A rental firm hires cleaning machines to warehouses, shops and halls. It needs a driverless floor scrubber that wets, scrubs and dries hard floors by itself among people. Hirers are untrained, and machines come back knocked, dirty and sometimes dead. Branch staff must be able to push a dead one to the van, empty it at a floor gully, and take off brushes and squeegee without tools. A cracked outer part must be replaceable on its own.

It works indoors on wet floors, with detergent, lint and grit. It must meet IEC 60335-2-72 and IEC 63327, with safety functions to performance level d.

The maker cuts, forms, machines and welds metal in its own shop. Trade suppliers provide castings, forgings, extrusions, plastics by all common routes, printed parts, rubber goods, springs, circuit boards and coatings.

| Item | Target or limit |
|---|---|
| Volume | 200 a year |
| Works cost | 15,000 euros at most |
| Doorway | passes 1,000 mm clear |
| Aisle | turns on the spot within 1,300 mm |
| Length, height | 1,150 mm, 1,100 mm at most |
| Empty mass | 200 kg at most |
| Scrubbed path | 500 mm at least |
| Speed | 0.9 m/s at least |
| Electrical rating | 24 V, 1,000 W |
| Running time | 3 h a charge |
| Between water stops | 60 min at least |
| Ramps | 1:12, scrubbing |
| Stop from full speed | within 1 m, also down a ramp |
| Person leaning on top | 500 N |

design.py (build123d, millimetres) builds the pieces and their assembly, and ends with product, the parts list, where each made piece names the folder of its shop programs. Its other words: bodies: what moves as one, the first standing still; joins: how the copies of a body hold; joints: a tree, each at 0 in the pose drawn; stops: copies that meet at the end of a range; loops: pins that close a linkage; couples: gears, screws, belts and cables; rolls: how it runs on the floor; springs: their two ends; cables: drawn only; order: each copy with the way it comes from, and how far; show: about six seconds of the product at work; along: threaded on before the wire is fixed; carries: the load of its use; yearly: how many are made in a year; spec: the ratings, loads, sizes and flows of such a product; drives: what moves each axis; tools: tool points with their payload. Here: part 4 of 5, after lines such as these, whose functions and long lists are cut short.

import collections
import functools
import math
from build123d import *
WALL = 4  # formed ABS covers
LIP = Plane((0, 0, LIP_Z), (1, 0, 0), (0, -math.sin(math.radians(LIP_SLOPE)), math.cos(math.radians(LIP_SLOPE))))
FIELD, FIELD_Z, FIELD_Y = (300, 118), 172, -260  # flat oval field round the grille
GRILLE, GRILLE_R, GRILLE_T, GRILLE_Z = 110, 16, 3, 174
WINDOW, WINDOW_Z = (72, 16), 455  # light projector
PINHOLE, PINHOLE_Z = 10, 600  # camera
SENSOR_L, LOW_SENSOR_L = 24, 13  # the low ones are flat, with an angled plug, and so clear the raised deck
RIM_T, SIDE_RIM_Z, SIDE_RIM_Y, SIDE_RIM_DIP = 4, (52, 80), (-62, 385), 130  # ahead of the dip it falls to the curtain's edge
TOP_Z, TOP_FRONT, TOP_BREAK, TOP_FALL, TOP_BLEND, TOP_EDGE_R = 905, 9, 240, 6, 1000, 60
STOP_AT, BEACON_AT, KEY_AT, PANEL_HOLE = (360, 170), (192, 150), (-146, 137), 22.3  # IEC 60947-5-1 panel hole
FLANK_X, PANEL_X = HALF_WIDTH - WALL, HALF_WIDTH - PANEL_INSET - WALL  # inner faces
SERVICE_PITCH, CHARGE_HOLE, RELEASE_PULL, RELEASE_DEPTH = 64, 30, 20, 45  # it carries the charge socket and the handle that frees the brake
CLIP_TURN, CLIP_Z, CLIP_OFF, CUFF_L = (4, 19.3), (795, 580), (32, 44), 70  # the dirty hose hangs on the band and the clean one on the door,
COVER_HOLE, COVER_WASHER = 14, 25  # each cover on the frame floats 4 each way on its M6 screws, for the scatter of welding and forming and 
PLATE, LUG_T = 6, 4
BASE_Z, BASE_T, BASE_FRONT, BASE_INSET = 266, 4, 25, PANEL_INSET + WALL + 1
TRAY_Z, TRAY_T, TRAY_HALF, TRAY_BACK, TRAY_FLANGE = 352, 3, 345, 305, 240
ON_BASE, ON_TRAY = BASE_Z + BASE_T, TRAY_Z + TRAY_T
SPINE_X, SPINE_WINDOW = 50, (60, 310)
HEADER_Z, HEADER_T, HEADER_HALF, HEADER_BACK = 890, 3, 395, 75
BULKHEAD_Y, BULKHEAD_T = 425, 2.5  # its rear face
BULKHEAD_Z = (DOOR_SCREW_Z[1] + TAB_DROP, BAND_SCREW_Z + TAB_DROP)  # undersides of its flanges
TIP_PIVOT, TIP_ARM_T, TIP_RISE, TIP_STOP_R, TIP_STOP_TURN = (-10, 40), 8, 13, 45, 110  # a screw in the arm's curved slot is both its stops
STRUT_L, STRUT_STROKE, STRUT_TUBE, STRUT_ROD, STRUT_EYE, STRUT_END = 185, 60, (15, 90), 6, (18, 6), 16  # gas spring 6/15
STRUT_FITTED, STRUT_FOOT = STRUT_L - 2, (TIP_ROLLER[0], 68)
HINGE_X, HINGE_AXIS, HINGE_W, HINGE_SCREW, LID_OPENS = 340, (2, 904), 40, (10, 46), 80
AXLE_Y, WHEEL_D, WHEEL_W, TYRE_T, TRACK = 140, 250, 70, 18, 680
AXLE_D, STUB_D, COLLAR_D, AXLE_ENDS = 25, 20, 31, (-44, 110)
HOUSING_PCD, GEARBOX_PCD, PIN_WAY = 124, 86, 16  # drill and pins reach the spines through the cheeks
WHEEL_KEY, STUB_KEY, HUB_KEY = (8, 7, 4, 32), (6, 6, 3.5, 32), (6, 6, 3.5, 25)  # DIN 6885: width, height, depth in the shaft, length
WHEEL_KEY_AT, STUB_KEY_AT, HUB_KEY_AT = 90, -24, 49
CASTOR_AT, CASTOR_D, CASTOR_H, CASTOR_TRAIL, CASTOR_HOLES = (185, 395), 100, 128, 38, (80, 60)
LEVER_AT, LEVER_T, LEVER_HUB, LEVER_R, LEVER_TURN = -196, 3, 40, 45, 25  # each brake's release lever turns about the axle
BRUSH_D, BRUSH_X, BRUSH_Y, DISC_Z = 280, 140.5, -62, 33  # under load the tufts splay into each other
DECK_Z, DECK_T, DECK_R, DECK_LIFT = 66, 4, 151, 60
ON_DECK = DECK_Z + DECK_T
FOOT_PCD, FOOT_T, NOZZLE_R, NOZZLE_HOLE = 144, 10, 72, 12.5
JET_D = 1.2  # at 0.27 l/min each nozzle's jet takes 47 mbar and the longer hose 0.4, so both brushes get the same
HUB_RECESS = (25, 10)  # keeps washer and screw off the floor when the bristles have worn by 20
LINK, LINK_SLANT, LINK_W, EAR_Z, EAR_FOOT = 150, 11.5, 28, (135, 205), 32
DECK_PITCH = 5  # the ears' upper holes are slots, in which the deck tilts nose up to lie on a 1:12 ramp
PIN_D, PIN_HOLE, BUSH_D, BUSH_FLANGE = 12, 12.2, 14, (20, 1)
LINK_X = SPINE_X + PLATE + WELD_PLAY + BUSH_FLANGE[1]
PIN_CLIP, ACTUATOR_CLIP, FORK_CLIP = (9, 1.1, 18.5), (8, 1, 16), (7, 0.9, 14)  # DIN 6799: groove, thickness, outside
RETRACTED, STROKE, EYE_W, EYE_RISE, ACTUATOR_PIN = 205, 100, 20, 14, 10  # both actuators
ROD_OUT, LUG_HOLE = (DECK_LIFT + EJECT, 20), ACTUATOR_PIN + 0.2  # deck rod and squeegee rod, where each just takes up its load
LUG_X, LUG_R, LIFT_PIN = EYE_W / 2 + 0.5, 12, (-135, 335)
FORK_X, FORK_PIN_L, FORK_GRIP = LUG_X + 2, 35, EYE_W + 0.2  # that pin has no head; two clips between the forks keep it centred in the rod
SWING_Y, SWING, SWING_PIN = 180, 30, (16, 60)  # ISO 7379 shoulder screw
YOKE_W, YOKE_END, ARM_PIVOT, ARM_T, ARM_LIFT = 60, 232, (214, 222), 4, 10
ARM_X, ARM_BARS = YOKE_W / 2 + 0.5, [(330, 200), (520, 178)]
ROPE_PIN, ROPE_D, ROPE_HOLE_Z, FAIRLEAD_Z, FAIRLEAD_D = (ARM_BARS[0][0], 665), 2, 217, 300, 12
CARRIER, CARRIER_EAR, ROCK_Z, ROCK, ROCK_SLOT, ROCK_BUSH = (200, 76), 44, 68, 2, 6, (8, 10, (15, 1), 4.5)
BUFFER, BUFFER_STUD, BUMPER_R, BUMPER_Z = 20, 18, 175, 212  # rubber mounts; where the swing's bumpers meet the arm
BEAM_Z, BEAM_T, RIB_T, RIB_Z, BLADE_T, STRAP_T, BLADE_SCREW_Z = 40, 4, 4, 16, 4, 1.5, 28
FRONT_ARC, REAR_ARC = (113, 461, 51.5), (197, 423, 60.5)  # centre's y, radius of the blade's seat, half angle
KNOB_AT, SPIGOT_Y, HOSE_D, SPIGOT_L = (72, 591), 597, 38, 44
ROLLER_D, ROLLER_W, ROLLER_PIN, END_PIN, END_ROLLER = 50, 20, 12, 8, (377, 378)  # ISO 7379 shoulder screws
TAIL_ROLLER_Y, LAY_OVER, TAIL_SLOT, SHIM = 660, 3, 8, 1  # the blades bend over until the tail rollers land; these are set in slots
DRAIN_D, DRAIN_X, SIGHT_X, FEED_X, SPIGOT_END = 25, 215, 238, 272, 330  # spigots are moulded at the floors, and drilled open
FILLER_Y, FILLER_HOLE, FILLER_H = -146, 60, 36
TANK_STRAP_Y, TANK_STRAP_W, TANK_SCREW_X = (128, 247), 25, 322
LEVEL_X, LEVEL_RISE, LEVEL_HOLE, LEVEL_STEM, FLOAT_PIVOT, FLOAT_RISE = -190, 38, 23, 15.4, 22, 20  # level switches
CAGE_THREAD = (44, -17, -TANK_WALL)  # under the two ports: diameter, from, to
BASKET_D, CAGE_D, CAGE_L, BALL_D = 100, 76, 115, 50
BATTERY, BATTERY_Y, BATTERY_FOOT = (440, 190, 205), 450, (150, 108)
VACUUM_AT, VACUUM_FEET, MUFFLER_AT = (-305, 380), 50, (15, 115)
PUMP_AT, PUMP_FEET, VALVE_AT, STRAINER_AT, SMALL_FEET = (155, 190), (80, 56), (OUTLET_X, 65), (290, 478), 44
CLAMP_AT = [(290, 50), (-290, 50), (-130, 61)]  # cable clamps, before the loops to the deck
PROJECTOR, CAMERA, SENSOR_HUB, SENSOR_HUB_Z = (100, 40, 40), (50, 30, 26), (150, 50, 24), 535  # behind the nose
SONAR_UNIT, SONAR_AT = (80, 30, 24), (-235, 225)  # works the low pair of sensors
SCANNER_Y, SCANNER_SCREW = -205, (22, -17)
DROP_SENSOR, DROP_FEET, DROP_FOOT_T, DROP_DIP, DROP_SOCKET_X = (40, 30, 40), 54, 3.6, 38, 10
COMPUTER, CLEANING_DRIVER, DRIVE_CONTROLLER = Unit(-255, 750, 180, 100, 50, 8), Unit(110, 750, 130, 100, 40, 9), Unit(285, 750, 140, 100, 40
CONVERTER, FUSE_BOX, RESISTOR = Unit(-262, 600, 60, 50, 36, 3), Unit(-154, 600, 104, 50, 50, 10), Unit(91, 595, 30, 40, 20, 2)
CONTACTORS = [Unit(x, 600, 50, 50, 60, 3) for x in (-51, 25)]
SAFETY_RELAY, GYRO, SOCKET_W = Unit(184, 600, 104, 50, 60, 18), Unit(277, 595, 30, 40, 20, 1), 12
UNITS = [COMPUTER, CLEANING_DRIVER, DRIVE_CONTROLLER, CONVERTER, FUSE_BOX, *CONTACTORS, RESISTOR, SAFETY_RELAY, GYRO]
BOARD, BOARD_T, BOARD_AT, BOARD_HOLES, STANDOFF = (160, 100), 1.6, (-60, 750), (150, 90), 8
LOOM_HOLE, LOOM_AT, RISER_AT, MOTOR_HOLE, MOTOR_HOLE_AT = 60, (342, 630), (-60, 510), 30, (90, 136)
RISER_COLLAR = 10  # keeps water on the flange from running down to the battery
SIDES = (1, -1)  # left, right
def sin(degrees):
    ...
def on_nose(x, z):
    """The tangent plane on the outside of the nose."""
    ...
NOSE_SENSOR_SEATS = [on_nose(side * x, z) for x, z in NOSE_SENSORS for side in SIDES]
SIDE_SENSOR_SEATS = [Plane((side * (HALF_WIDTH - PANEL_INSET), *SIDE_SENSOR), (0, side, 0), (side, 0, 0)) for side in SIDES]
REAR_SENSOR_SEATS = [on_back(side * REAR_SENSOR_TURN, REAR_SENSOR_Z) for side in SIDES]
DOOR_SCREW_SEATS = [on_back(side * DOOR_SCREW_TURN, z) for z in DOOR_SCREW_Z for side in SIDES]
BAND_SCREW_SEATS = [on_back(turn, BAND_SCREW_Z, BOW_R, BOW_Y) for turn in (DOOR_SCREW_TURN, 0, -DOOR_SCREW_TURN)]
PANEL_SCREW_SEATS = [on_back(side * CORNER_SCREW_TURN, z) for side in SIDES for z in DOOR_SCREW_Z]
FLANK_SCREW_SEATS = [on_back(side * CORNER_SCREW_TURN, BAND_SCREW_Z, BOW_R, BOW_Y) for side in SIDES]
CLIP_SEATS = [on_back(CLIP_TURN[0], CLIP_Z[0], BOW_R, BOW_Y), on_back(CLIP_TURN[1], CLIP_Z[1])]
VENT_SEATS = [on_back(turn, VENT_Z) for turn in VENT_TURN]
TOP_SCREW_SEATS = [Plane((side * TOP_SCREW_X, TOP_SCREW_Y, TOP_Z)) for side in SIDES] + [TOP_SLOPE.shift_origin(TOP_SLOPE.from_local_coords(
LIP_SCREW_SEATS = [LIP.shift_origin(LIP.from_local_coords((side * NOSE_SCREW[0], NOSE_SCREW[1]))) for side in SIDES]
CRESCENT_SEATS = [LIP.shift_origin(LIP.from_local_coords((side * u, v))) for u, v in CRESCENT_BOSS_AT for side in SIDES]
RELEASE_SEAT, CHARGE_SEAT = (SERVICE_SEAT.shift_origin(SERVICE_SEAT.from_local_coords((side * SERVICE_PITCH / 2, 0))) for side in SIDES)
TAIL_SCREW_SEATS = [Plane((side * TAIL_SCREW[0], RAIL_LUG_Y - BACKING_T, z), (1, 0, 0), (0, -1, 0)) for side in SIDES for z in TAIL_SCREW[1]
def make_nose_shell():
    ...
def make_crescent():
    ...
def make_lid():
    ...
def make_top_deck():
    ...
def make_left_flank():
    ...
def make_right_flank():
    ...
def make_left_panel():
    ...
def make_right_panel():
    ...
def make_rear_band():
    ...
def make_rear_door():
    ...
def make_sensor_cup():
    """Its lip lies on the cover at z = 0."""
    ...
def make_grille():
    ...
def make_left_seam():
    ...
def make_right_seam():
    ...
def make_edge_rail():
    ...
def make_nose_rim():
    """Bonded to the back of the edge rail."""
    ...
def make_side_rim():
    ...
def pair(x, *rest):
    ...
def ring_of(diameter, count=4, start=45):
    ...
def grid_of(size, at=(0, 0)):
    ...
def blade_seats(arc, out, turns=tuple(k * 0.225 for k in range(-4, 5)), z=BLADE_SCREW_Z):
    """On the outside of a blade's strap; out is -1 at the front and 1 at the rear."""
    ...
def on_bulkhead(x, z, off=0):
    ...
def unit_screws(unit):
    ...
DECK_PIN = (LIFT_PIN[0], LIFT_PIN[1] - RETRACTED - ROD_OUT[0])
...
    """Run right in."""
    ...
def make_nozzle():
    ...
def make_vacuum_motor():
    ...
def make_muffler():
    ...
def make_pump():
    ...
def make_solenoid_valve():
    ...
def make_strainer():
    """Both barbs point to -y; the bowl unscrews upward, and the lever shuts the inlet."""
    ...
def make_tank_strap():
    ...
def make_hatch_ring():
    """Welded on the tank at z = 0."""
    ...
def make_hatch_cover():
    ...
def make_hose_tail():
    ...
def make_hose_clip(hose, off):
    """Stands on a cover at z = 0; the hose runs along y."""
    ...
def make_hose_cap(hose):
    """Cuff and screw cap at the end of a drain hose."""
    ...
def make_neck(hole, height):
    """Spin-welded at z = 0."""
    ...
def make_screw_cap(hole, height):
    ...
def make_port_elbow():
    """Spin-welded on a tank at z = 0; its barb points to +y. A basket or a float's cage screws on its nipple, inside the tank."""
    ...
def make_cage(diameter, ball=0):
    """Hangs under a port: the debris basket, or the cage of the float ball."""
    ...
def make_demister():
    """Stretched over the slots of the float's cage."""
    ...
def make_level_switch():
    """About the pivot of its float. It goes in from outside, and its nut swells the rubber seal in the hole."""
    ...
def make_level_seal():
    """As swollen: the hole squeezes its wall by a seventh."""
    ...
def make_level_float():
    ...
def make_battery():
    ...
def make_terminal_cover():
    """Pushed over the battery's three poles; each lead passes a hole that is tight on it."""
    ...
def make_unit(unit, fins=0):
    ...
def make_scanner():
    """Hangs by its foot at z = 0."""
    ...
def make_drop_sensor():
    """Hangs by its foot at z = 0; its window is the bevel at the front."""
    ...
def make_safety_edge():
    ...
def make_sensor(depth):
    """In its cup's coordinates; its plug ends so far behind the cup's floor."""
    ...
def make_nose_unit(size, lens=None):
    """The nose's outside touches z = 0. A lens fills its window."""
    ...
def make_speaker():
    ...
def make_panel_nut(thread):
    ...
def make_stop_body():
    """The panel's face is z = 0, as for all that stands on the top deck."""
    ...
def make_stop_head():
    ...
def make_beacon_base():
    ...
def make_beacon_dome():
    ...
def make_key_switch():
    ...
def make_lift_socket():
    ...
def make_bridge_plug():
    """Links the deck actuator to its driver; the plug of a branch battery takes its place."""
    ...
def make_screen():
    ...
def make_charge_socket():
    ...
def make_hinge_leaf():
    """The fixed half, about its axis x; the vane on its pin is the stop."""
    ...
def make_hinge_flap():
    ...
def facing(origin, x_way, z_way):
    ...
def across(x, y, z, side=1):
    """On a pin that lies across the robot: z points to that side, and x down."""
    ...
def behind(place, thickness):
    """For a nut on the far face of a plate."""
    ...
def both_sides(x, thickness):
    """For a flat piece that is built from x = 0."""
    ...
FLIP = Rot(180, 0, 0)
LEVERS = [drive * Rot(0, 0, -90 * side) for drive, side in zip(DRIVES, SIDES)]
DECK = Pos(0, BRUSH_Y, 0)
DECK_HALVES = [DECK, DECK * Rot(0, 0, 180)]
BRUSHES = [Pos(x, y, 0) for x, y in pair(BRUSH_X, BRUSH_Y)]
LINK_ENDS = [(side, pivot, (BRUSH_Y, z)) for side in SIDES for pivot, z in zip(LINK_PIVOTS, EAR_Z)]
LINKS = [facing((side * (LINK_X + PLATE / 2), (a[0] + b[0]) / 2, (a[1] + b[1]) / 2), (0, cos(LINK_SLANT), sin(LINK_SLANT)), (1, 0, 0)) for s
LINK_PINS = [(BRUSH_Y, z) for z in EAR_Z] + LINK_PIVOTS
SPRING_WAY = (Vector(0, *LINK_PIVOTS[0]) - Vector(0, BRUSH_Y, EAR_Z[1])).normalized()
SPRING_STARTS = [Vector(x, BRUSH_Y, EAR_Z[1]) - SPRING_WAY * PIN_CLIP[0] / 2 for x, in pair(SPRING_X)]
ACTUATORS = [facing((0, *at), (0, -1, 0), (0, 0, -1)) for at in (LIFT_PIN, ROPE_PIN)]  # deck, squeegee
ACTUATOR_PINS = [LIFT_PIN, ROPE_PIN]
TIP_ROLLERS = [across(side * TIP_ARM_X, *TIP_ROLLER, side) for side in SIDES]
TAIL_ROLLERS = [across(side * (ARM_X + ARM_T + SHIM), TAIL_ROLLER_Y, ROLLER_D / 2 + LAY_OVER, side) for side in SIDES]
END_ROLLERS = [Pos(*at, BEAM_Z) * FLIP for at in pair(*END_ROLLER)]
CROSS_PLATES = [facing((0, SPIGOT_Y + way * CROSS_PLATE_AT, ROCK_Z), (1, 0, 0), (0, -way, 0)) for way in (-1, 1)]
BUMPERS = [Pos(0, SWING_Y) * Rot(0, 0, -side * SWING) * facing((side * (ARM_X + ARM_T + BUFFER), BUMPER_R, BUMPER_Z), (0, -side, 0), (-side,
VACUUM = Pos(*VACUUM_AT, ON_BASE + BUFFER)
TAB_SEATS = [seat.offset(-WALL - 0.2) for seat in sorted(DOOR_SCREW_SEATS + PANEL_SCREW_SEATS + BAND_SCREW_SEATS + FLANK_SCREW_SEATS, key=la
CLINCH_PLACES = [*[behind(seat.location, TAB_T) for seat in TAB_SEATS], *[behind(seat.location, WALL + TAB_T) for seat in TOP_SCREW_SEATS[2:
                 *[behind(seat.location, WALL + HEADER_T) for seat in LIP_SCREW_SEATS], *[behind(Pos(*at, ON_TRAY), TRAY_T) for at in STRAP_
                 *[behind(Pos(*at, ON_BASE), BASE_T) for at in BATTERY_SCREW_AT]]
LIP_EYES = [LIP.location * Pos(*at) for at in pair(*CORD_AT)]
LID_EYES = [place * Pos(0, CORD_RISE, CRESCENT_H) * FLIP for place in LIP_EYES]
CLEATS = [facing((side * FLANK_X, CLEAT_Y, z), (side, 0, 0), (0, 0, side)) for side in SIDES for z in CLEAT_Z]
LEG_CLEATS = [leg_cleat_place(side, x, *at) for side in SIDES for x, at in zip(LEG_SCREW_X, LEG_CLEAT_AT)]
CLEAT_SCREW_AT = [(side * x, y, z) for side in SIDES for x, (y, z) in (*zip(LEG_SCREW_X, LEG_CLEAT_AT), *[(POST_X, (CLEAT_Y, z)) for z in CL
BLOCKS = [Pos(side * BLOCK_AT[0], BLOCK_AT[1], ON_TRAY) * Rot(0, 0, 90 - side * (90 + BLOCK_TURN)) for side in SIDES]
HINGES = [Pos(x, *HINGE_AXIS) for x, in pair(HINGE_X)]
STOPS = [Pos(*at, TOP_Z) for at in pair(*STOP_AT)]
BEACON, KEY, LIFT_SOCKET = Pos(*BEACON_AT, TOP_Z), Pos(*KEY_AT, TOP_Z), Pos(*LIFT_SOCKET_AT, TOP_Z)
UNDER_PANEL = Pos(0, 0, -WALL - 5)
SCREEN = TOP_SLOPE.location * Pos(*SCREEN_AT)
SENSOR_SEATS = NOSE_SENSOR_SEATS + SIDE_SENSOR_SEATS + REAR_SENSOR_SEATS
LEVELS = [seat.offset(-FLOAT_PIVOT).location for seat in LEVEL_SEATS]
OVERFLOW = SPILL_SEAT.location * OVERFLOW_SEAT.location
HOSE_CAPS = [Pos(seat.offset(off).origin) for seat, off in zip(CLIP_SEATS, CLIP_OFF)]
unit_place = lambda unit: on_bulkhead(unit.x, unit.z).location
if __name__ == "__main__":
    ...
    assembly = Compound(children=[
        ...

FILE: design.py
        # brush deck
        DECK * make_deck_plate(),  # Deck plate-1
        *[place * make_deck_rim() for place in DECK_HALVES],  # Deck rim
        *[DECK * place * make_deck_ear() for place in both_sides(SPINE_X, PLATE)],  # Deck ear
        *[place * make_deck_lug() for place in both_sides(FORK_X, LUG_T)],  # Deck lug
        DECK * make_brush_fence(),  # Brush fence-1
        *[place * make_skirt() for place in DECK_HALVES],  # Skirt
        *[place * make_skirt_band() for place in DECK_HALVES],  # Skirt band
        *[place * seat.location * make_button_screw(4, 8) for place in DECK_HALVES for seat in SKIRT_SEATS],  # Skirt screw
        *[place * make_brush_gearbox() for place in BRUSHES],  # Brush gearbox
        *[place * Rot(0, 0, 90 * side) * make_brush_motor() for place, side in zip(BRUSHES, SIDES)],  # Brush motor
        *[place * make_brush_shaft() for place in BRUSHES],  # Brush shaft
        *[place * Pos(*at, DECK_Z) * FLIP * make_m8_bolt(25) for place in BRUSHES for at in ring_of(FOOT_PCD)],  # Foot bolt
        *[place * Pos(*at, ON_DECK + FOOT_T) * make_lock_nut(8) for place in BRUSHES for at in ring_of(FOOT_PCD)],  # Foot nut
        *[place * Plane.YZ.offset(STUB_D / 2 - STUB_KEY[2]).location * Pos(0, HUB_KEY_AT) * make_key(HUB_KEY) for place in BRUSHES],  # Hub key
        *[place * make_brush_hub() for place in BRUSHES],  # Brush hub
        *[place * Pos(0, 0, HUB_FLOOR - 4) * make_ring(8.4, HUB_RECESS[0] - 1, 4) for place in BRUSHES],  # Hub washer
        *[place * Pos(0, 0, HUB_FLOOR - 4) * FLIP * make_m8_bolt(20) for place in BRUSHES],  # Hub screw
        *[place * make_brush_block() for place in BRUSHES],  # Brush disc
        *[place * make_bristles() for place in BRUSHES],  # Bristles
        *[place * Pos(0, NOZZLE_R, ON_DECK) * make_nozzle() for place in BRUSHES],  # Nozzle
        *[behind(place * Pos(0, NOZZLE_R, ON_DECK), DECK_T) * make_thin_nut() for place in BRUSHES],  # Nozzle nut
        # deck lift
        *[place * make_link() for place in LINKS],  # Link
        *[across(side * LINK_X, *end, side) * make_bush(PIN_D, BUSH_D, BUSH_FLANGE, PLATE) for side, *ends in LINK_ENDS for end in ends],  # Link bush
        *[across(0, *at) * make_link_pin() for at in LINK_PINS],  # Link pin
        *[across(side * LINK_GRIP / 2, *at, side) * make_e_clip(*PIN_CLIP) for at in LINK_PINS for side in SIDES],  # Link clip
        *[facing(start, (1, 0, 0), SPRING_WAY) * make_pressure_spring() for start in SPRING_STARTS],  # Pressure spring
        *[place * make_actuator_housing() for place in ACTUATORS],  # Actuator housing
        *[place * Pos(0, 0, out) * make_actuator_rod() for place, out in zip(ACTUATORS, ROD_OUT)],  # Actuator rod
        *[across(LUG_X + LUG_T, *at) * make_actuator_pin() for at in ACTUATOR_PINS],  # Actuator pin
        *[across(LUG_X + LUG_T - LUG_GRIP, *at, -1) * Rot(0, 0, -90) * make_e_clip(*ACTUATOR_CLIP) for at in ACTUATOR_PINS],  # Actuator clip
        across(0, *DECK_PIN) * make_fork_pin(),  # Fork pin-1
        *[across(side * FORK_GRIP / 2, *DECK_PIN, side) * Rot(0, 0, 90 * side) * make_e_clip(*FORK_CLIP) for side in SIDES],  # Fork clip
        # squeegee
        Location() * make_yoke(),  # Yoke-1
        Pos(0, SWING_Y, BASE_Z) * FLIP * make_shoulder_screw(SWING_PIN, (12, 18), (24, 10)),  # Swing screw-1
        Pos(0, SWING_Y, ON_BASE) * make_flange_nut(12),  # Swing nut-1
        *[place * make_buffer(1) for place in BUMPERS],  # Swing bumper
        *[behind(place, PLATE) * make_lock_nut(6) for place in BUMPERS],  # Bumper nut
        *[place * make_arm() for place in both_sides(ARM_X, ARM_T)],  # Arm
        *[across(0, *at) * make_arm_bar() for at in ARM_BARS],  # Arm bar
        across(0, *ARM_PIVOT) * make_arm_pin(),  # Arm pin-1
        *[across(side * ARM_GRIP / 2, *ARM_PIVOT, side) * make_e_clip(*PIN_CLIP) for side in SIDES],  # Arm clip
        *[place * FLIP * make_cross_plate() for place in CROSS_PLATES],  # Cross plate
        Location() * make_carrier(),  # Carrier-1
        *[place * Pos(0, 0, CROSS_PLATE_AT - CARRIER[1] / 2) * make_bush(*ROCK_BUSH) for place in CROSS_PLATES],  # Rock bush
        *[place * make_ring(6, 12, SHIM) for place in CROSS_PLATES],  # Rock shim
        *[place * Pos(0, 0, SHIM) * make_shoulder_screw((ROCK_BUSH[0], 6), (6, 11), (13, 5.5)) for place in CROSS_PLATES],  # Rock screw
        *[behind(place, ARM_T) * make_flange_nut(6) for place in CROSS_PLATES],  # Rock nut
        Pos(0, ROPE_PIN[0], FAIRLEAD_Z) * make_fairlead(),  # Fairlead-1
        Location() * make_beam_plate(),  # Beam plate-1
        Location() * make_front_rib(),  # Front rib-1
        Location() * make_rear_rib(),  # Rear rib-1
        Pos(0, SPIGOT_Y, BEAM_Z + BEAM_T) * make_spigot(),  # Spigot-1
        *[Pos(*at, BEAM_Z) * FLIP * make_weld_nut() for at in pair(*KNOB_AT)],  # Weld nut
        Location() * make_front_blade(),  # Front blade-1
        Location() * make_rear_blade(),  # Rear blade-1
        Location() * make_front_strap(),  # Front strap-1
        Location() * make_rear_strap(),  # Rear strap-1
        *[seat.location * make_button_screw(4, 10) for seat in blade_seats(FRONT_ARC, -1) + blade_seats(REAR_ARC, 1)],  # Blade screw
        *[Pos(*at, ON_CARRIER) * make_star_knob() for at in pair(*KNOB_AT)],  # Star knob
        # tanks, water and air
        Location() * make_solution_tank(),  # Solution tank-1
        Location() * make_recovery_tank(),  # Recovery tank-1
        *[Pos(0, y, 0) * make_tank_strap() for y in TANK_STRAP_Y],  # Tank strap
        *[Pos(*at, ON_TRAY + STRAP_T) * make_button_screw(6, 12) for at in STRAP_SCREW_AT],  # Strap screw
        SPILL_SEAT.location * make_spill_tray(),  # Spill tray-1
        OVERFLOW * make_hose_tail(),  # Hose tail-1
        FILLER_SEAT.location * make_neck(FILLER_HOLE, FILLER_H),  # Filler neck-1
        FILLER_SEAT.location * make_screw_cap(FILLER_HOLE, FILLER_H),  # Filler cap-1
        HATCH_SEAT.location * make_hatch_ring(),  # Hatch ring-1
        HATCH_SEAT.location * make_hatch_cover(),  # Hatch cover-1
        PORT_SEATS[0].location * make_port_elbow(),  # Inlet elbow-1
        PORT_SEATS[0].location * make_cage(BASKET_D),  # Debris basket-1
        PORT_SEATS[1].location * make_port_elbow(),  # Air elbow-1
        PORT_SEATS[1].location * make_cage(CAGE_D, BALL_D),  # Float shut-off-1
        PORT_SEATS[1].location * make_demister(),  # Demister-1
        *[place * make_level_switch() for place in LEVELS],  # Level switch
        *[place * make_level_seal() for place in LEVELS],  # Level seal
        *[place * make_level_float() for place in LEVELS],  # Level float
        Pos(*PUMP_AT, ON_BASE) * make_pump(),  # Pump-1
        *[Pos(*at, BASE_Z) * FLIP * make_button_screw(5, 12) for at in grid_of(PUMP_FEET, PUMP_AT)],  # Pump screw
        Pos(*VALVE_AT, ON_BASE) * make_solenoid_valve(),  # Solenoid valve-1
        Pos(*STRAINER_AT, ON_BASE) * make_strainer(),  # Strainer-1
        *[Pos(*at, BASE_Z) * FLIP * make_button_screw(5, 12) for at in VALVE_SCREW_AT],  # Valve screw
        VACUUM * make_vacuum_motor(),  # Vacuum motor-1
        VACUUM * make_muffler(),  # Muffler-1
        *[Pos(*at, ON_BASE) * make_buffer(2) for at in VACUUM_FOOT_AT],  # Vacuum mount
        *[behind(Pos(*at, ON_BASE), BASE_T) * make_lock_nut(6) for at in VACUUM_FOOT_AT],  # Vacuum nut
        *[Pos(*at, ON_BASE) * Rot(0, 0, turn) * make_cable_clamp() for at, turn in zip(CLAMP_AT, (90, 90, 0))],  # Cable clamp
        # electrics
        Pos(0, BATTERY_Y, ON_BASE) * make_battery(),  # Battery-1
        Pos(*RISER_AT, ON_BASE + BATTERY[2]) * make_terminal_cover(),  # Terminal cover-1
        *[Pos(*at, ON_BASE + 4) * make_cap_screw(6, 12) for at in BATTERY_SCREW_AT],  # Battery screw
        unit_place(COMPUTER) * make_unit(COMPUTER, 14),  # Computer-1
        unit_place(CLEANING_DRIVER) * make_unit(CLEANING_DRIVER, 10),  # Cleaning driver-1
        unit_place(DRIVE_CONTROLLER) * make_unit(DRIVE_CONTROLLER, 10),  # Drive controller-1
        unit_place(CONVERTER) * make_unit(CONVERTER, 8),  # Converter-1
        unit_place(FUSE_BOX) * make_unit(FUSE_BOX),  # Fuse box-1
        *[unit_place(unit) * make_unit(CONTACTORS[0]) for unit in CONTACTORS],  # Contactor
        unit_place(RESISTOR) * make_unit(RESISTOR),  # Precharge resistor-1
        unit_place(SAFETY_RELAY) * make_unit(SAFETY_RELAY),  # Safety relay-1
        unit_place(GYRO) * make_unit(GYRO),  # Inertial sensor-1
        *[on_bulkhead(*at, 2).location * make_button_screw(4, 8) for unit in UNITS for at in unit_screws(unit)],  # Unit screw
        *[on_bulkhead(*at).location * make_standoff() for at in grid_of(BOARD_HOLES, BOARD_AT)],  # Standoff
        on_bulkhead(*BOARD_AT, STANDOFF).location * make_io_board(),  # IO board-1
        *[on_bulkhead(*at, STANDOFF + BOARD_T).location * make_button_screw(3, 6) for at in grid_of(BOARD_HOLES, BOARD_AT)],  # Board screw
        *[on_bulkhead(*at).location * make_grommet(LOOM_HOLE, BULKHEAD_T) for at in pair(*LOOM_AT)],  # Loom grommet
        Pos(*RISER_AT, BULKHEAD_Z[0] + BULKHEAD_T) * make_grommet(LOOM_HOLE, BULKHEAD_T, RISER_COLLAR),  # Riser grommet-1
        *[Pos(*at, ON_BASE) * make_grommet(MOTOR_HOLE, BASE_T) for at in pair(*MOTOR_HOLE_AT)],  # Motor grommet
        Pos(0, SCANNER_Y, TRAY_Z) * make_scanner(),  # Laser scanner-1
        *[Pos(x, SCANNER_Y + y, ON_TRAY) * make_button_screw(4, 10) for x, y in pair(*SCANNER_SCREW)],  # Scanner screw
        *[place * make_drop_sensor() for place in DROP_SENSORS],  # Drop sensor
        *[behind(Pos(*at), DROP_FOOT_T) * make_button_screw(4, 6) for at in DROP_SCREW_AT],  # Drop screw
        # covers
        Location() * make_nose_shell(),  # Nose shell-1
        LIP.location * make_crescent(),  # Crescent-1
        LIP.location * make_lid(),  # Lid-1
        Location() * make_top_deck(),  # Top deck-1
        Location() * make_left_flank(),  # Left flank-1
        Location() * make_right_flank(),  # Right flank-1
        Location() * make_left_panel(),  # Left panel-1
        Location() * make_right_panel(),  # Right panel-1
        Location() * make_rear_band(),  # Rear band-1
        Location() * make_rear_door(),  # Rear door-1
        Location() * make_left_seam(),  # Left seam-1
        Location() * make_right_seam(),  # Right seam-1
        Location() * make_edge_rail(),  # Edge rail-1
        *[seat.location * make_cap_screw(6, 12) for seat in TAIL_SCREW_SEATS],  # Rail screw
        Location() * make_safety_edge(),  # Safety edge-1
        Location() * make_nose_rim(),  # Nose rim-1
        *[place * make_side_rim() for place in both_sides(PANEL_X - RIM_T, RIM_T)],  # Side rim
        facing((0, FIELD_Y, GRILLE_Z), (1, 0, 0), (0, -1, 0)) * make_grille(),  # Grille-1
        *[place * make_cleat() for place in CLEATS],  # Cleat
        *[place * make_leg_cleat() for place in LEG_CLEATS],  # Leg cleat
        *[facing(at, (1, 0, 0), (0, -1, 0)) * make_cover_screw(16) for at in CLEAT_SCREW_AT],  # Post screw
        *[place * make_nose_block() for place in BLOCKS],  # Nose block
        *[place * FLIP * make_insert() for place in BLOCKS],  # Block insert
        *[place * Pos(0, 0, -TRAY_T) * FLIP * make_cover_screw() for place in BLOCKS],  # Block screw
        *[seat.location * make_crescent_boss() for seat in CRESCENT_SEATS],  # Crescent boss
        *[seat.location * FLIP * make_insert() for seat in CRESCENT_SEATS],  # Boss insert
        *[behind(seat.location, WALL) * make_cover_screw() for seat in CRESCENT_SEATS],  # Crescent screw
        *[seat.location * make_cover_screw() for seat in LIP_SCREW_SEATS],  # Lip screw
        *[seat.location * make_cover_screw() for seat in DOOR_SCREW_SEATS],  # Door screw
        *[seat.location * make_cover_screw() for seat in BAND_SCREW_SEATS],  # Band screw
        *[seat.location * make_cover_screw() for seat in PANEL_SCREW_SEATS],  # Panel screw
        *[seat.location * make_cover_screw() for seat in FLANK_SCREW_SEATS],  # Flank screw
        *[seat.location * make_cover_screw() for seat in TOP_SCREW_SEATS],  # Top screw
        *[place * make_hinge_leaf() for place in HINGES],  # Hinge leaf
        *[place * make_hinge_flap() for place in HINGES],  # Hinge flap
        *[Pos(*at, HEADER_Z + HEADER_T + 3) * make_button_screw(5, 16) for at in HINGE_SCREW_AT],  # Hinge screw
        *[Pos(*at, HEADER_Z) * FLIP * make_lock_nut(5) for at in HINGE_SCREW_AT],  # Hinge nut
        *[place * make_eye_pad() for place in LIP_EYES + LID_EYES],  # Cord eye
        # what the covers carry
        *[seat.location * make_sensor_cup() for seat in NOSE_SENSOR_SEATS],  # Nose cup
        *[seat.location * make_sensor_cup() for seat in SIDE_SENSOR_SEATS + REAR_SENSOR_SEATS],  # Panel cup
        *[seat.location * make_sensor(LOW_SENSOR_L) for seat in SENSOR_SEATS[:2]],  # Low sensor
        *[seat.location * make_sensor(SENSOR_L) for seat in SENSOR_SEATS[2:]],  # Ultrasonic sensor
        on_nose(*SONAR_AT).location * make_nose_unit(SONAR_UNIT),  # Sonar unit-1
        on_nose(0, WINDOW_Z).location * make_nose_unit(PROJECTOR, WINDOW),  # Projector-1
        on_nose(0, PINHOLE_Z).location * make_nose_unit(CAMERA, (PINHOLE, PINHOLE)),  # Camera-1

        on_nose(0, SENSOR_HUB_Z).location * make_nose_unit(SENSOR_HUB),  # Sensor hub-1
        facing((0, FIELD_Y + WALL, GRILLE_Z), (1, 0, 0), (0, -1, 0)) * make_speaker(),  # Speaker-1
        *[place * make_stop_body() for place in STOPS],  # Stop button body
        *[place * make_stop_head() for place in STOPS],  # Stop button head
        *[place * UNDER_PANEL * Rot(0, 0, 90) * make_panel_nut(22) for place in [*STOPS, BEACON, KEY, LIFT_SOCKET]],  # Panel nut
        BEACON * make_beacon_base(),  # Beacon base-1
        BEACON * make_beacon_dome(),  # Beacon dome-1
        KEY * make_key_switch(),  # Key switch-1
        LIFT_SOCKET * make_lift_socket(),  # Lift socket-1
        LIFT_SOCKET * make_bridge_plug(),  # Bridge plug-1
        SCREEN * make_screen(),  # Screen-1
        *[seat.location * make_vent_louvre() for seat in VENT_SEATS],  # Vent louvre
        *[seat.location * make_vent_mat() for seat in VENT_SEATS],  # Vent mat
        Location() * make_door_seal(),  # Door seal-1
        CHARGE_SEAT.location * make_charge_socket(),  # Charge socket-1
        behind(CHARGE_SEAT.location, LUG_T) * make_panel_nut(CHARGE_HOLE),  # Socket nut-1
        RELEASE_SEAT.location * make_release_body(),  # Release body-1
        RELEASE_SEAT.location * make_release_handle(),  # Release handle-1
        behind(RELEASE_SEAT.location, LUG_T) * make_panel_nut(22),  # Release nut-1
        CLIP_SEATS[0].location * make_hose_clip(HOSE_D, CLIP_OFF[0]),  # Drain clip-1
        CLIP_SEATS[1].location * make_hose_clip(DRAIN_D, CLIP_OFF[1]),  # Sight clip-1
        *[behind(seat.location, WALL + 0.02) * make_button_screw(5, 12) for seat in CLIP_SEATS],  # Clip screw
        HOSE_CAPS[0] * make_hose_cap(HOSE_D),  # Drain cap-1
        HOSE_CAPS[1] * make_hose_cap(DRAIN_D),  # Sight cap-1
    ])


# ==== Pieces
GREEN, DARK, FRAME_PAINT, BRIGHT = "#1c9a38 paint", "#46504e paint", "black paint", "stainless steel"
MADE = [
    ("mild steel S235", FRAME_PAINT, ["Base plate", "Left cheek", "Right cheek", "Cross web", "Spine", "Tank tray", "Front post", "Rear post", "Side rail", "Header", "Bulkhead",
                                      "Cover tab", "Deck stay", "Deck bearer", "Deck boss", "Lift lug", "Hanger", "Fairlead lug", "Outrigger", "Button prop", "Battery hook", "Bumper lug",
                                      "Rail lug", "Service plate"]),
    ("stainless steel 304", BRIGHT, ["Seal sleeve", "Wheel washer", "Deck plate", "Deck rim", "Deck ear", "Deck lug", "Skirt band", "Link", "Link pin", "Actuator pin", "Pressure spring", "Tip arm",
                                     "Arm", "Cross plate", "Carrier", "Arm bar", "Arm pin", "Beam plate", "Front rib", "Rear rib", "Spigot", "Front strap", "Rear strap", "Cleat",
                                     "Leg cleat", "Brush fence", "Fork pin"]),
    ("aluminium 6061-T6", "aluminium", ["Bearing housing", "Brush hub"]),
    ("aluminium 5052-H32", FRAME_PAINT, ["Edge rail"]),
    ("steel C45", "blackened steel", ["Axle"]),
    ("acetal (POM)", "black plastic", ["Roller", "End roller", "Yoke"]),
    ("rubber EPDM", "black rubber", ["Skirt", "Left seam", "Right seam", "Nose rim", "Side rim"]),
    ("rubber NR", "#8a2c20 rubber", ["Front blade", "Rear blade"]),
    ("HDPE", "#e4e4dc plastic", ["Solution tank", "Spill tray"]),
    ("HDPE", "#70767a plastic", ["Recovery tank"]),
    ("FR4", "green", ["IO board"]),
    ("PA12", "grey plastic", ["Nose block", "Crescent boss"]),
    ("ABS", GREEN, ["Nose shell", "Left flank", "Right flank", "Rear band"]),
    ("ABS", DARK, ["Left panel", "Right panel", "Rear door"]),
    ("ABS", "#8c8c92 paint", ["Crescent"]),
    ("ABS", "#d4d2d8 paint", ["Lid"]),
    ("ABS", "#a0a4a6 paint", ["Top deck"]),
    ("ABS", "black plastic", ["Grille"]),
]
STANDARD = {
    "BEARING 6205": ["Bearing inner ring", "Bearing outer ring"],
    "ISO4762 M6x12": ["Battery screw", "Rail screw"], "ISO4762 M6x30": ["Gearbox screw"], "ISO4762 M8x30": ["Housing screw"], "ISO4762 M10x25": ["Wheel screw"],
    "ISO4017 M8x20": ["Castor bolt", "Hub screw"], "ISO4017 M8x25": ["Foot bolt"],
    "ISO7040 M8": ["Housing nut", "Castor nut", "Foot nut"], "ISO7040 M6": ["Bumper nut", "Vacuum nut"], "ISO7040 M5": ["Hinge nut"], "ISO4035 M12": ["Nozzle nut"],
    "CLINCH M6": ["Frame nut"], "CLINCH M4": ["Unit nut"], "CLINCH M3": ["Board nut"],
    "ISO7380 M3x6": ["Board screw"], "ISO7380 M4x6": ["Drop screw"], "ISO7380 M4x8": ["Skirt screw", "Unit screw"], "ISO7380 M4x10": ["Scanner screw", "Blade screw"],
    "ISO7380 M5x12": ["Pump screw", "Valve screw", "Clip screw"], "ISO7380 M5x16": ["Hinge screw"], "ISO7380 M6x12": ["Strap screw"],
    "DIN6799 9": ["Link clip", "Arm clip"], "DIN6799 8": ["Actuator clip"], "DIN6799 7": ["Fork clip"], "INSERT M6x10": ["Block insert", "Boss insert"],
}
PITCHES = {3: 0.5, 4: 0.7, 5: 0.8, 6: 1, 8: 1.25, 10: 1.5, 12: 1.75, 22: 1.5, 30: 1.5, 58: 1.5}


def threads(male, d, start, end, points=((0, 0),)):
    return [{"male": male, "d": d, "pitch": PITCHES.get(d, 3), "from": [*at, start], "to": [*at, end]} for at in points]


def bought(name, material, finish, grams, *thread_lists):
    return {"bought": name, "material": material, "finish": finish, "grams": grams, **({"threads": sum(thread_lists, [])} if thread_lists else {})}


GEARMOTOR = "brushless motor 24 V 250 W with planetary gearbox 30:1, hollow shaft 20, spring brake with release lever and 1024-line encoder"
BRUSH_GEARMOTOR = "geared motor 24 V 250 W, 15:1, 180 rpm, with output lip seal"
WHEEL = "drive wheel 250 x 70, non-marking polyurethane, bore 25 with keyway"
CASTOR = "plate castor with sealed swivel, non-marking wheel 100 x 32, holes 80 x 60, 150 kg"
BRUSH = "disc brush 280, polypropylene, three-lobed snap drive with centring funnel"
STRUT = "stainless gas spring 6/15 with flat eyes of bore 10.1, 185 long, stroke 60, 200 N, oil-damped on the way in with 2 N s/mm"
ACTUATOR = f"electric linear actuator 24 V, 750 N, 10 mm/s, stroke {STROKE}, self-locking, with end switches and potentiometer"
BUFFER_THREAD = threads(True, 6, -BUFFER_STUD, 0)
FILLER, HATCH = "spin-weld filler neck 60 with vented screw cap", "inspection hatch 360 x 170 with HDPE frame, gasketed lid and two turn latches"
VACUUM_UNIT, LEVEL_UNIT = "bypass vacuum motor 24 V 400 W with muffler", "side-entry float switch 24 V with reed contact and compression seal, 23 mm hole"
CABINET_VENT = "louvred cabinet vent 105 x 105 with filter mat and adhesive gasket, IP54"
HINGE = "torque hinge 40, 2 N m, with 80 degree stop, stainless"
RELEASE = "turn-to-lock pull handle for two Bowden cables, hole 22, with position switch"
STOP_BUTTON, LAMP = "low-profile emergency stop switch 24 V, hole 22, head 40, two opening contacts", "beacon lamp 24 V 2 W, green, 70 across, for a 22 panel hole"
PANEL_THREAD = threads(True, 22, -16, 0)
BRIDGED_SOCKET = "sealed panel socket, ten poles of 5 A, hole 22, with tethered bridging plug"
PIECES = {
    **{name: {"folder": name.lower().replace(" ", "_"), "material": material, "finish": finish} for material, finish, names in MADE for name in names},
    "Nose cup": {"folder": "sensor_cup", "material": "ABS", "finish": GREEN},
    "Panel cup": {"folder": "sensor_cup", "material": "ABS", "finish": DARK},
    **{name: {"bought": size, "finish": BRIGHT} for size, names in STANDARD.items() for name in names},
    **{f"{name} screw": bought(f"button head screw M6 x {length} with captive washer {COVER_WASHER}, stainless", "stainless steel 304", "#909496 paint", grams, threads(True, 6, -length, 0))
       for names, length, grams in ((("Lip", "Door", "Band", "Panel", "Flank", "Top", "Block", "Crescent"), 12, 10), (("Post",), 16, 11)) for name in names},
    "Circlip": bought("bore circlip DIN 472 52 x 2, groove 55 x 2.15", "spring steel", "blackened steel", 9) | {"flexible": True},
    "Shaft seal": bought("radial lip seal DIN 3760, shaft 35, bore 52, 7 wide, NBR", "rubber NBR", "black rubber", 18),
    "Wheel key": bought("round-ended key 8 x 7 x 32 to DIN 6885, C45", "steel C45", "steel", 13),
    "Stub key": bought("round-ended key 6 x 6 x 32 to DIN 6885, C45", "steel C45", "steel", 9),
    "Hub key": bought("round-ended key 6 x 6 x 25 to DIN 6885, C45", "steel C45", "steel", 7),
    "Drive gearbox": bought(GEARMOTOR, "steel", "steel", 2000, threads(False, 6, -PLATE - 12, -PLATE, ring_of(GEARBOX_PCD, start=0))),
    "Drive output": bought(GEARMOTOR, "steel", "steel", 210),
    "Drive motor": bought(GEARMOTOR, "steel", "black paint", 2200),
    "Drive brake": bought(GEARMOTOR, "steel", "zinc steel", 570),
    "Brake lever": bought(GEARMOTOR, "steel", "zinc steel", 35),
    "Cable adjuster": bought("Bowden cable adjuster M6, brass", "brass", "brass", 9, threads(True, 6, -BASE_T - 4, 0)),
    "Release body": bought(RELEASE, "zinc", "zinc steel", 90, PANEL_THREAD),
    "Release handle": bought(RELEASE, "PA6", "yellow plastic", 40),
    "Drive encoder": bought(GEARMOTOR, "PA6-GF30", "black plastic", 80),
    "Wheel rim": bought(WHEEL, "aluminium A356", "aluminium", 1400),
    "Tyre": bought(WHEEL, "polyurethane rubber", "grey rubber", 1050),
    "Castor plate": bought(CASTOR, "zinc steel", "zinc steel", 295),
    "Castor fork": bought(CASTOR, "zinc steel", "zinc steel", 304),
    "Castor wheel": bought(CASTOR, "polyurethane rubber", "grey", 198),
    "Roller screw": bought("shoulder screw 12 x 20, M10, ISO 7379, stainless", "stainless steel 304", BRIGHT, 40, threads(True, 10, -16, 0)),
    "End screw": bought("shoulder screw 8 x 20, M6, ISO 7379, stainless", "stainless steel 304", BRIGHT, 15, threads(True, 6, -11, 0)),
    **{f"{name} nut": bought(f"serrated flange nut M{d}, DIN 6923, stainless", "stainless steel 304", BRIGHT, grams, threads(False, d, 0, d))
       for name, d, grams in (("End", 6, 3), ("Rock", 6, 3), ("Roller", 10, 11), ("Tip", 10, 11), ("Swing", 12, 20))},
    "Tip screw": bought("shoulder screw 12 x 10, M10, ISO 7379, stainless", "stainless steel 304", BRIGHT, 31, threads(True, 10, -16, 0)),
    "Tip bush": bought("flanged plain bush 12 x 14 x 10, flange 20, plastic", "acetal (POM)", "grey plastic", 1),
    "Strut tube": bought(STRUT, "stainless steel 304", BRIGHT, 68),
    "Strut rod": bought(STRUT, "stainless steel 304", "chrome", 31),
    **{f"{name} strut screw": bought(f"shoulder screw 10 x {length}, M8, ISO 7379, stainless", "stainless steel 304", BRIGHT, grams, threads(True, 8, -13, 0))
       for name, length, grams in (("Upper", 10, 22), ("Lower", 16, 25))},
    "Rock screw": bought("shoulder screw 8 x 6, M6, stainless", "stainless steel 304", BRIGHT, 10, threads(True, 6, -11, 0)),
    "Rock bush": bought("polymer collar bush, bore 8, outside 10, 5.5 long, collar 15", "acetal (POM)", "grey plastic", 1),
    "Rock shim": bought("shim ring 6 x 12 x 1, DIN 988, stainless", "stainless steel 304", BRIGHT, 0.7),
    "Fairlead": bought("rope guide bush 6 x 12 with rounded mouths, flange 18", "acetal (POM)", "white plastic", 2),
    "Roller shim": bought("shim ring 10 x 16 x 1, DIN 988, stainless", "stainless steel 304", BRIGHT, 1),
    "Rivet nut": bought("blind rivet nut M6 with large flat head, as set in a 3 mm wall", "zinc steel", "zinc steel", 5, threads(False, 6, -11.2, -4.7)),
    "Cable clamp": bought("stand-off cable clamp for 8 to 9 mm, 36 high, brass insert M5", "PA6", "black plastic", 7, threads(False, 5, 0, 10)),
    "Cord eye": bought("bond-on eye plate 25 x 25, stainless", "stainless steel 304", BRIGHT, 11),
    "Brush gearbox": bought(BRUSH_GEARMOTOR, "aluminium A380", "aluminium", 2100),
    "Brush motor": bought(BRUSH_GEARMOTOR, "steel", "black paint", 3400),
    "Brush shaft": bought(BRUSH_GEARMOTOR, "stainless steel 420", BRIGHT, 250, threads(False, 8, HUB_FLOOR + 1, HUB_FLOOR + 22)),
    "Hub washer": bought("shaft end washer 8.4 x 24 x 4, stainless", "stainless steel 304", BRIGHT, 13),
    "Brush disc": bought(BRUSH, "PP", "black plastic", 700),
    "Bristles": bought(BRUSH, "PP", "#2a2c30 plastic", 300),
    "Nozzle": bought(f"bulkhead nozzle M12 with metering jet {JET_D} and anti-drip valve 0.2 bar, 9 mm barb, stainless", "stainless steel 304", BRIGHT, 24, threads(True, 12, -DECK_T - 8, 0)),
    "Link bush": bought("flanged plain bush 12 x 14 x 7, flange 20, plastic", "acetal (POM)", "grey plastic", 1),
    "Actuator housing": bought(ACTUATOR, "aluminium and zinc", "aluminium", 740),
    "Actuator rod": bought(ACTUATOR, "hard-chromed steel", "chrome", 260),
    "Swing screw": bought("shoulder screw 16 x 60, M12, ISO 7379, stainless", "stainless steel 304", BRIGHT, 140, threads(True, 12, -18, 0)),
    "Swing bumper": bought("rubber bumper 20 x 20 M6, stud 18 mm", "rubber NR", "black rubber", 14, BUFFER_THREAD),
    "Vacuum mount": bought("rubber buffer mount 20 x 20 M6, two studs 18 mm", "rubber NR", "black rubber", 22, BUFFER_THREAD, threads(True, 6, BUFFER, BUFFER + BUFFER_STUD)),
    "Weld nut": bought("hexagon weld nut DIN 929 M8, stainless", "stainless steel 304", BRIGHT, 6, threads(False, 8, 0, 6.5)),
    "Star knob": bought("star knob 40, M8x16 stud, DIN 6336", "PA6-GF30", "black plastic", 28, threads(True, 8, -16, 0)),
    "Filler neck": bought(FILLER, "HDPE", "white plastic", 35, threads(True, FILLER_HOLE + 6, FILLER_H - 14, FILLER_H)),
    "Filler cap": bought(FILLER, "HDPE", "blue plastic", 35, threads(False, FILLER_HOLE + 6, FILLER_H - 14, FILLER_H)),
    "Hatch ring": bought(HATCH, "HDPE", "black plastic", 130),
    "Hatch cover": bought(HATCH, "HDPE", "black plastic", 260),
    **dict.fromkeys(("Inlet elbow", "Air elbow"), bought("spin-weld hose elbow 38 with threaded nipple", "HDPE", "black plastic", 55, threads(True, *CAGE_THREAD))),
    "Debris basket": bought("screw-on strainer basket 100 x 110 with splash plate", "PP", "yellow plastic", 72, threads(False, *CAGE_THREAD)),
    "Float shut-off": bought("screw-on float cage 76 with hollow ball 50 of 15 g", "PP", "black plastic", 52, threads(False, *CAGE_THREAD)),
    "Demister": bought("washable filter sleeve 75 x 106 x 88, open-cell foam, 20 pores an inch", "polyurethane foam", "blue", 12),
    "Hose tail": bought("weld-in hose tail 19", "HDPE", "black plastic", 4),
    "Tank strap": bought("cam buckle strap 25 wide, with bolt-on end plates", "polyester webbing", "black", 120),
    "Level switch": bought(LEVEL_UNIT, "PP", "white plastic", 14),
    "Level seal": bought(LEVEL_UNIT, "rubber EPDM", "black rubber", 3),
    "Level float": bought(LEVEL_UNIT, "PP", "white plastic", 5),
    **{f"{name} clip": bought(f"spring clip for {hose + 6} mm pipe, on a foot with brass insert M5", "PA6", "black plastic", 10, threads(False, 5, 0, 8.5))
       for name, hose in (("Drain", HOSE_D), ("Sight", DRAIN_D))},
    "Drain cap": bought("drain hose cuff 38 with tethered screw cap", "PVC", "black plastic", 55),
    "Sight cap": bought("drain hose cuff 25 with vented cap", "PVC", "blue plastic", 35),
    "Pump": bought("diaphragm pump 24 V 25 W, 3 l/min, self-priming, brass inserts M5", "PP", "black plastic", 900, threads(False, 5, 0, 10, grid_of(PUMP_FEET))),
    "Solenoid valve": bought("water solenoid valve 24 V 6 W, closed at rest, two outlets, brass inserts M5", "PA6-GF30", "white plastic", 140, threads(False, 5, 0, 10, pair(SMALL_FEET / 2, 0))),
    "Strainer": bought("line strainer with bowl and shut-off valve, barbs 25 and 13, brass inserts M5", "PP", "grey plastic", 130, threads(False, 5, 0, 10, pair(SMALL_FEET / 2, 0))),
    "Vacuum motor": bought(VACUUM_UNIT, "steel", "zinc steel", 2600, threads(False, 6, 0, 12, ring_of(2 * VACUUM_FEET, 3, 60))),
    "Muffler": bought(VACUUM_UNIT, "PP", "black plastic", 200),
    "Battery": bought("LiFePO4 battery pack 25.6 V 120 Ah, with protection board, thermistor and fused charge port", "steel", "#27509a paint", 29000),
    "Terminal cover": bought("push-on terminal cover with lead seals, sold for the pack", "rubber EPDM", "black rubber", 60),
    "Computer": bought("fanless computer 24 V 25 W", "aluminium", "black paint", 1300),
    "Cleaning driver": bought("five-channel motor driver 24 V 100 A, CAN, with current sensing and a fuse in each output", "aluminium", "aluminium", 650),
    "Drive controller": bought("two-channel brushless drive controller 24 V, 2 x 40 A, CAN, with safe torque off and safely limited speed", "aluminium", "aluminium", 750),
    "Converter": bought("regulated DC converter 24 V 150 W, input 18 to 36 V, common return", "aluminium", "aluminium", 300),
    "Fuse box": bought("fuse box 32 V with main fuse 125 A, branch fuses 70, 80 and 10 A, key-switched logic relay and return bar", "PBT-GF30 V0", "black plastic", 320),
    "Contactor": bought("main contactor 24 V 150 A, with mirror contact", "PBT-GF30 V0", "black plastic", 400),
    "Precharge resistor": bought("aluminium-housed resistor 10 ohm, 25 W", "aluminium", "aluminium", 35),
    "Safety relay": bought("programmable safety relay 24 V 4 W, PL d, 24 inputs, eight safe outputs of 2 A", "PC V0", "yellow plastic", 300),
    "Inertial sensor": bought("inertial sensor 5 V, USB", "aluminium", "orange paint", 50),
    "Standoff": bought("brass board spacer M3, 8 high, stud and tapped hole", "brass", "brass", 2, threads(True, 3, -6, 0), threads(False, 3, STANDOFF - 6, STANDOFF)),
    "Loom grommet": bought("rubber grommet for a 60 mm hole, 2.5 mm panel", "rubber EPDM", "black rubber", 8) | {"flexible": True},
    "Riser grommet": bought("rubber grommet with a 10 mm collar, for a 60 mm hole, 2.5 mm panel", "rubber EPDM", "black rubber", 16) | {"flexible": True},
    "Vent louvre": bought(CABINET_VENT, "ABS", "black plastic", 105),
    "Vent mat": bought(CABINET_VENT, "polyester felt", "white", 3),
    "Door seal": bought("self-adhesive sealing strip 8 x 8, sponge rubber, cut to length", "rubber EPDM", "black rubber", 16),
    "Motor grommet": bought("rubber grommet for a 30 mm hole, 4 mm panel", "rubber EPDM", "black rubber", 4) | {"flexible": True},
    "Laser scanner": bought("safety laser scanner 24 V (9 to 28 V), 4 W, 270 degrees, with protective field outputs and Ethernet", "aluminium", "black plastic", 250, threads(False, 4, -10, 0, pair(*SCANNER_SCREW))),
    "Drop sensor": bought("time-of-flight floor sensor 24 V 1 W, 1 m, with tested switching output that can be chained", "PBT-GF30", "black plastic", 60),
    "Safety edge": bought("pressure-sensitive safety edge 15 x 16 with adhesive back, 8.2 kilohm, cut to length", "rubber EPDM", "black rubber", 200),
    "Hinge leaf": bought(HINGE, "stainless steel 304", "black paint", 66),
    "Hinge flap": bought(HINGE, "stainless steel 304", "black paint", 54),
    "Ultrasonic sensor": bought("sealed ultrasonic sensor 22 mm, 5 V", "PBT-GF30", "#2c3a30 plastic", 14),
    "Low sensor": bought("flat safety ultrasonic sensor 22 mm, beam 120 x 60 degrees, with angled plug", "PBT-GF30", "#2c3a30 plastic", 12),
    "Sonar unit": bought("safety ultrasonic controller 24 V 3 W, two channels, PL d, protective field to 2 m", "PBT-GF30", "yellow plastic", 80),
    "Projector": bought("LED floor light projector 24 V 6 W", "aluminium", "black plastic", 220),
    "Camera": bought("camera module 5 V, USB", "ABS", "black plastic", 40),
    "Sensor hub": bought("ultrasonic controller 24 V, eight channels, CAN, with lamp and speaker outputs", "ABS", "black plastic", 130),
    "Speaker": bought("loudspeaker 86 x 22, 8 ohm, 3 W", "steel", "black paint", 110),
    "Stop button body": bought(STOP_BUTTON, "PA6", "black plastic", 42, PANEL_THREAD),
    "Stop button head": bought(STOP_BUTTON, "PA6", "red plastic", 14),
    **dict.fromkeys(("Panel nut", "Release nut"), bought("panel nut M22 x 1.5", "PA6", "grey plastic", 3, threads(False, 22, 0, 5))),
    "Beacon base": bought(LAMP, "ABS", "#20c860 plastic", 60, PANEL_THREAD, threads(True, 58, 14, 20)),
    "Beacon dome": bought(LAMP, "PC", "#dcffe4 plastic", 30, threads(False, 58, 14, 20)),
    "Key switch": bought("compact key switch 24 V 2 A, hole 22", "zinc", "chrome", 70, PANEL_THREAD),
    "Lift socket": bought(BRIDGED_SOCKET, "PA6-GF30", "black plastic", 35, PANEL_THREAD, threads(True, 22, 4, 14)),
    "Bridge plug": bought(BRIDGED_SOCKET, "PA6-GF30", "yellow plastic", 15, threads(False, 22, 4, 14)),
    "Screen": bought("touch screen 7 inch, 24 V 5 W, with adhesive gasket", "glass", "black plastic", 380),
    "Charge socket": bought("charge socket 30 A, two poles and a pilot contact, M30", "PA6-GF30", "black plastic", 50, threads(True, CHARGE_HOLE, -16, 0)),
    "Socket nut": bought("panel nut M30 x 1.5", "PA6", "grey plastic", 5, threads(False, CHARGE_HOLE, 0, 5)),
}


# ==== Bodies and joints
def copies(names, k=1, each=1):
    """The k-th set of each piece's copies; names are parted by commas."""
    return [f"{name}-{n}" for name in names.split(", ") for n in range((k - 1) * each + 1, k * each + 1)]


def every(names, count=2):
    return copies(names, 1, count)


def joined(how, host, *guests):
    return [[guest, host, how] for group in guests for guest in group]


def hinge(name, on, moves, at, axis, **words):
    return {"name": name, "type": "hinge", "on": on, "moves": moves, "at": list(at), "axis": list(axis), **words}


def slide(name, on, moves, at, axis, travel, **words):
    return {**hinge(name, on, moves, at, axis, range=[0, travel], **words), "type": "slide"}


X, Y, Z, UP, DOWN, AHEAD, BEHIND = (1, 0, 0), (0, 1, 0), (0, 0, 1), (0, 0, 1), (0, 0, -1), (0, -1, 0), (0, 1, 0)
HANDS = [(1, 1, "left"), (2, -1, "right")]  # copy, side, name
LINK_NAMES = [f"{name} {level} link" for name in ("left", "right") for level in ("lower", "upper")]
ROLLER_NAMES = [f"{name} {kind} roller" for kind in ("anti-tip", "tail", "end") for name in ("left", "right")]
ROPE_EYE_Z = ROPE_PIN[1] - RETRACTED - ROD_OUT[1]
ROPE_TRAVEL = round(math.hypot(ARM_X, FAIRLEAD_Z - ROPE_HOLE_Z) - math.hypot(ARM_X, FAIRLEAD_Z - ROPE_HOLE_Z - (ROPE_PIN[0] - ARM_PIVOT[0]) * sin(ARM_LIFT)))
STRUT_TRAVEL = STRUT_FITTED - (Vector(STRUT_HEAD) - Vector(TIP_PIVOT) - (Vector(STRUT_FOOT) - Vector(TIP_PIVOT)).rotate(Axis.Z, -TIP_RISE)).length

BODIES = {
    "frame": ["Base plate-1"],
    **{f"{name} wheel": copies("Axle, Seal sleeve, Wheel key, Stub key, Drive output, Wheel rim, Tyre, Wheel washer, Wheel screw", k) + copies("Bearing inner ring", k, 2) for k, _, name in HANDS},
    **{f"{name} castor fork": copies("Castor fork", k) for k, _, name in HANDS},
    **{f"{name} castor wheel": copies("Castor wheel", k) for k, _, name in HANDS},
    **{name: copies("Link", k) + copies("Link bush", k, 2) for k, name in enumerate(LINK_NAMES, 1)},
    "deck pins": every("Link pin") + every("Link clip", 4),
    "deck": (copies("Deck plate, Brush fence, Fork pin") + every("Fork clip, Deck rim, Deck ear, Deck lug, Skirt, Skirt band, Brush gearbox, Brush motor, Nozzle, Nozzle nut")
             + every("Foot bolt, Foot nut", 8) + every("Skirt screw", 10)),
    **{f"{name} brush": copies("Brush shaft, Hub key, Brush hub, Hub washer, Hub screw, Brush disc, Bristles", k) for k, _, name in HANDS},
    "deck actuator": ["Actuator housing-1"], "deck rod": ["Actuator rod-1"], "squeegee rod": ["Actuator rod-2"],
    "yoke": copies("Yoke, Arm pin") + every("Arm clip"),
    "squeegee": every("Arm, Arm bar, Cross plate, Rock shim, Rock screw, Rock nut, Roller shim") + copies("Roller screw, Roller nut", 2, 2),
    "beam": (copies("Carrier, Beam plate, Front rib, Rear rib, Spigot, Front blade, Rear blade, Front strap, Rear strap") + every("Rock bush, Weld nut, Star knob, End screw, End nut")
             + every("Blade screw", 18)),
    **{f"{name} {part}": copies(names, k) for k, _, name in HANDS for part, names in (
        ("anti-tip arm", "Tip arm, Tip bush, Roller screw, Roller nut, Lower strut screw"), ("strut tube", "Strut tube"), ("strut rod", "Strut rod"), ("brake lever", "Brake lever"))},
    "release handle": ["Release handle-1"],
    **{name: [roller] for name, roller in zip(ROLLER_NAMES, every("Roller", 4) + every("End roller"))},
    "solution float": ["Level float-1"], "recovery float": ["Level float-2"],
    "lid": ["Lid-1", *every("Hinge flap"), *copies("Cord eye", 2, 2)],
    **{f"{name} stop button": copies("Stop button head", k) for k, _, name in HANDS},
}
JOINTS = [
    *[hinge(f"{name} wheel", "frame", f"{name} wheel", (side * TRACK / 2, AXLE_Y, WHEEL_D / 2), X) for _, side, name in HANDS],
    *[hinge(f"{name} castor swivel", "frame", f"{name} castor fork", (side * CASTOR_AT[0], CASTOR_AT[1], CASTOR_H), Z) for _, side, name in HANDS],
    *[hinge(f"{name} castor wheel", f"{name} castor fork", f"{name} castor wheel", (side * CASTOR_AT[0], CASTOR_AT[1] + CASTOR_TRAIL, CASTOR_D / 2), X) for _, side, name in HANDS],
    hinge("deck actuator eye", "frame", "deck actuator", (0, *LIFT_PIN), X),
    # To scrub, the rod runs out until the brushes' current shows that they bear, and 5 further, so it follows 20 of wear. Its pin then leaves the top of the forks,
    # and weight and springs press the brushes with 270 N, or 250 when they are worn; a sill or a ramp lifts the deck freely. Carried by the rod, the deck hangs nose up.
    # Run right in, the rod ejects the brushes, and the robot backs off them. With the hubs' tips just above a brush's back, the fence still reaches down to its rim:
    # each new brush is pushed under the curtain until it meets two prongs, and the deck comes down on the pair with its hubs turning slowly.
    # This joint and its loop cover only the 60 in which the rod carries the deck
    slide("deck lift", "deck actuator", "deck rod", (0, *DECK_PIN), UP, DECK_LIFT, after={"deck pitch": 0}),
    *[hinge(name, "frame", name, (side * LINK_X, *pivot), X) for name, (side, pivot, _) in zip(LINK_NAMES, LINK_ENDS)],
    hinge("deck level", LINK_NAMES[0], "deck pins", (LINK_X, BRUSH_Y, EAR_Z[0]), X),
    hinge("deck pitch", "deck pins", "deck", (0, BRUSH_Y, EAR_Z[0]), (-1, 0, 0), range=[0, DECK_PITCH], holds_by="load", after={"deck lift": DECK_LIFT}),
    *[hinge(f"{name} brush", "deck", f"{name} brush", (side * BRUSH_X, BRUSH_Y, DECK_Z), (0, 0, -side)) for _, side, name in HANDS],
    hinge("squeegee swing", "frame", "yoke", (0, SWING_Y, ARM_PIVOT[1]), Z, range=[-SWING, SWING]),
    hinge("squeegee arm", "yoke", "squeegee", (0, *ARM_PIVOT), X, range=[0, ARM_LIFT]),
    hinge("squeegee rock", "squeegee", "beam", (0, SPIGOT_Y, ROCK_Z), Y, range=[-ROCK, ROCK], holds_by="load", after={"squeegee lift": ROPE_TRAVEL}),
    # To dry, the rod runs right out, and the slack ropes let the arm swing and follow the floor. This joint covers only the lift
    slide("squeegee lift", "frame", "squeegee rod", (0, ROPE_PIN[0], ROPE_EYE_Z), UP, ROPE_TRAVEL),
    *[hinge(f"{name} anti-tip arm", "frame", f"{name} anti-tip arm", (side * (TIP_ARM_X - TIP_ARM_T / 2), *TIP_PIVOT), (-1, 0, 0), range=[0, TIP_RISE]) for _, side, name in HANDS],
    *[hinge(f"{name} strut eye", "frame", f"{name} strut tube", (side * STRUT_X, *STRUT_HEAD), X) for _, side, name in HANDS],
    *[slide(f"{name} strut", f"{name} strut tube", f"{name} strut rod", (side * STRUT_X, STRUT_HEAD[0], STRUT_HEAD[1] - STRUT_TUBE[1]), UP, STRUT_TRAVEL) for _, side, name in HANDS],
    *[hinge(name, on, name, tuple((place * Pos(0, 0, ROLLER_W / 2)).position), Z if on == "beam" else X)
      for name, on, place in zip(ROLLER_NAMES, ["left anti-tip arm", "right anti-tip arm", "squeegee", "squeegee", "beam", "beam"], TIP_ROLLERS + TAIL_ROLLERS + END_ROLLERS)],
    slide("brake release", "frame", "release handle", RELEASE_SEAT.origin, RELEASE_SEAT.z_dir, RELEASE_PULL, holds_by=copies("Release body, Release handle")),
    *[hinge(f"{name} brake lever", "frame", f"{name} brake lever", (LEVERS[k - 1] * Pos(0, 0, LEVER_AT + LEVER_T / 2)).position, X, range=[0, LEVER_TURN]) for k, _, name in HANDS],
    *[hinge(name, "frame", name, place.position, (-1, 0, 0), range=[0, FLOAT_RISE], holds_by="load") for name, place in zip(("solution float", "recovery float"), LEVELS)],
    hinge("lid", "frame", "lid", (0, *HINGE_AXIS), (-1, 0, 0), range=[0, LID_OPENS], holds_by=["Hinge leaf-1", "Hinge flap-1"]),
    *[slide(f"{name} stop button", "frame", f"{name} stop button", (side * STOP_AT[0], STOP_AT[1], TOP_Z), DOWN, 4, holds_by=copies("Stop button body, Stop button head", k)) for k, side, name in HANDS],
]
LOOPS = [
    *[{"between": [name, "deck pins"], "at": [side * LINK_X, *ear], "axis": X} for name, (side, _, ear) in zip(LINK_NAMES[1:], LINK_ENDS[1:])],
    {"between": ["deck rod", "deck"], "at": [0, *DECK_PIN], "axis": X},
    *[{"between": [f"{name} strut rod", f"{name} anti-tip arm"], "at": [side * STRUT_X, *STRUT_FOOT], "axis": X} for _, side, name in HANDS],
]
FRAME_NUTS, BULKHEAD_NUTS = every("Frame nut", len(CLINCH_PLACES)), every("Unit nut", 2 * len(UNITS)) + every("Board nut", 4)
TABS, BASE_TABS = every("Cover tab", len(TAB_SEATS)), sum(seat.origin.Z < BASE_Z for seat in TAB_SEATS)
NUT_HOSTS = TABS + ["Deck stay-1"] * 2 + ["Header-1"] * 2 + ["Tank tray-1"] * len(STRAP_SCREW_AT) + ["Base plate-1"] * len(BATTERY_SCREW_AT)
SENSORS = every("Low sensor") + every("Ultrasonic sensor", len(SENSOR_SEATS) - 2)
JOINS = [
    # MIG welds of the frame
    *joined("weld", "Base plate-1", copies("Left cheek, Right cheek, Cross web, Tank tray"), every("Spine, Front post, Rear post"), every("Outrigger, Battery hook, Bumper lug"), TABS[:BASE_TABS]),
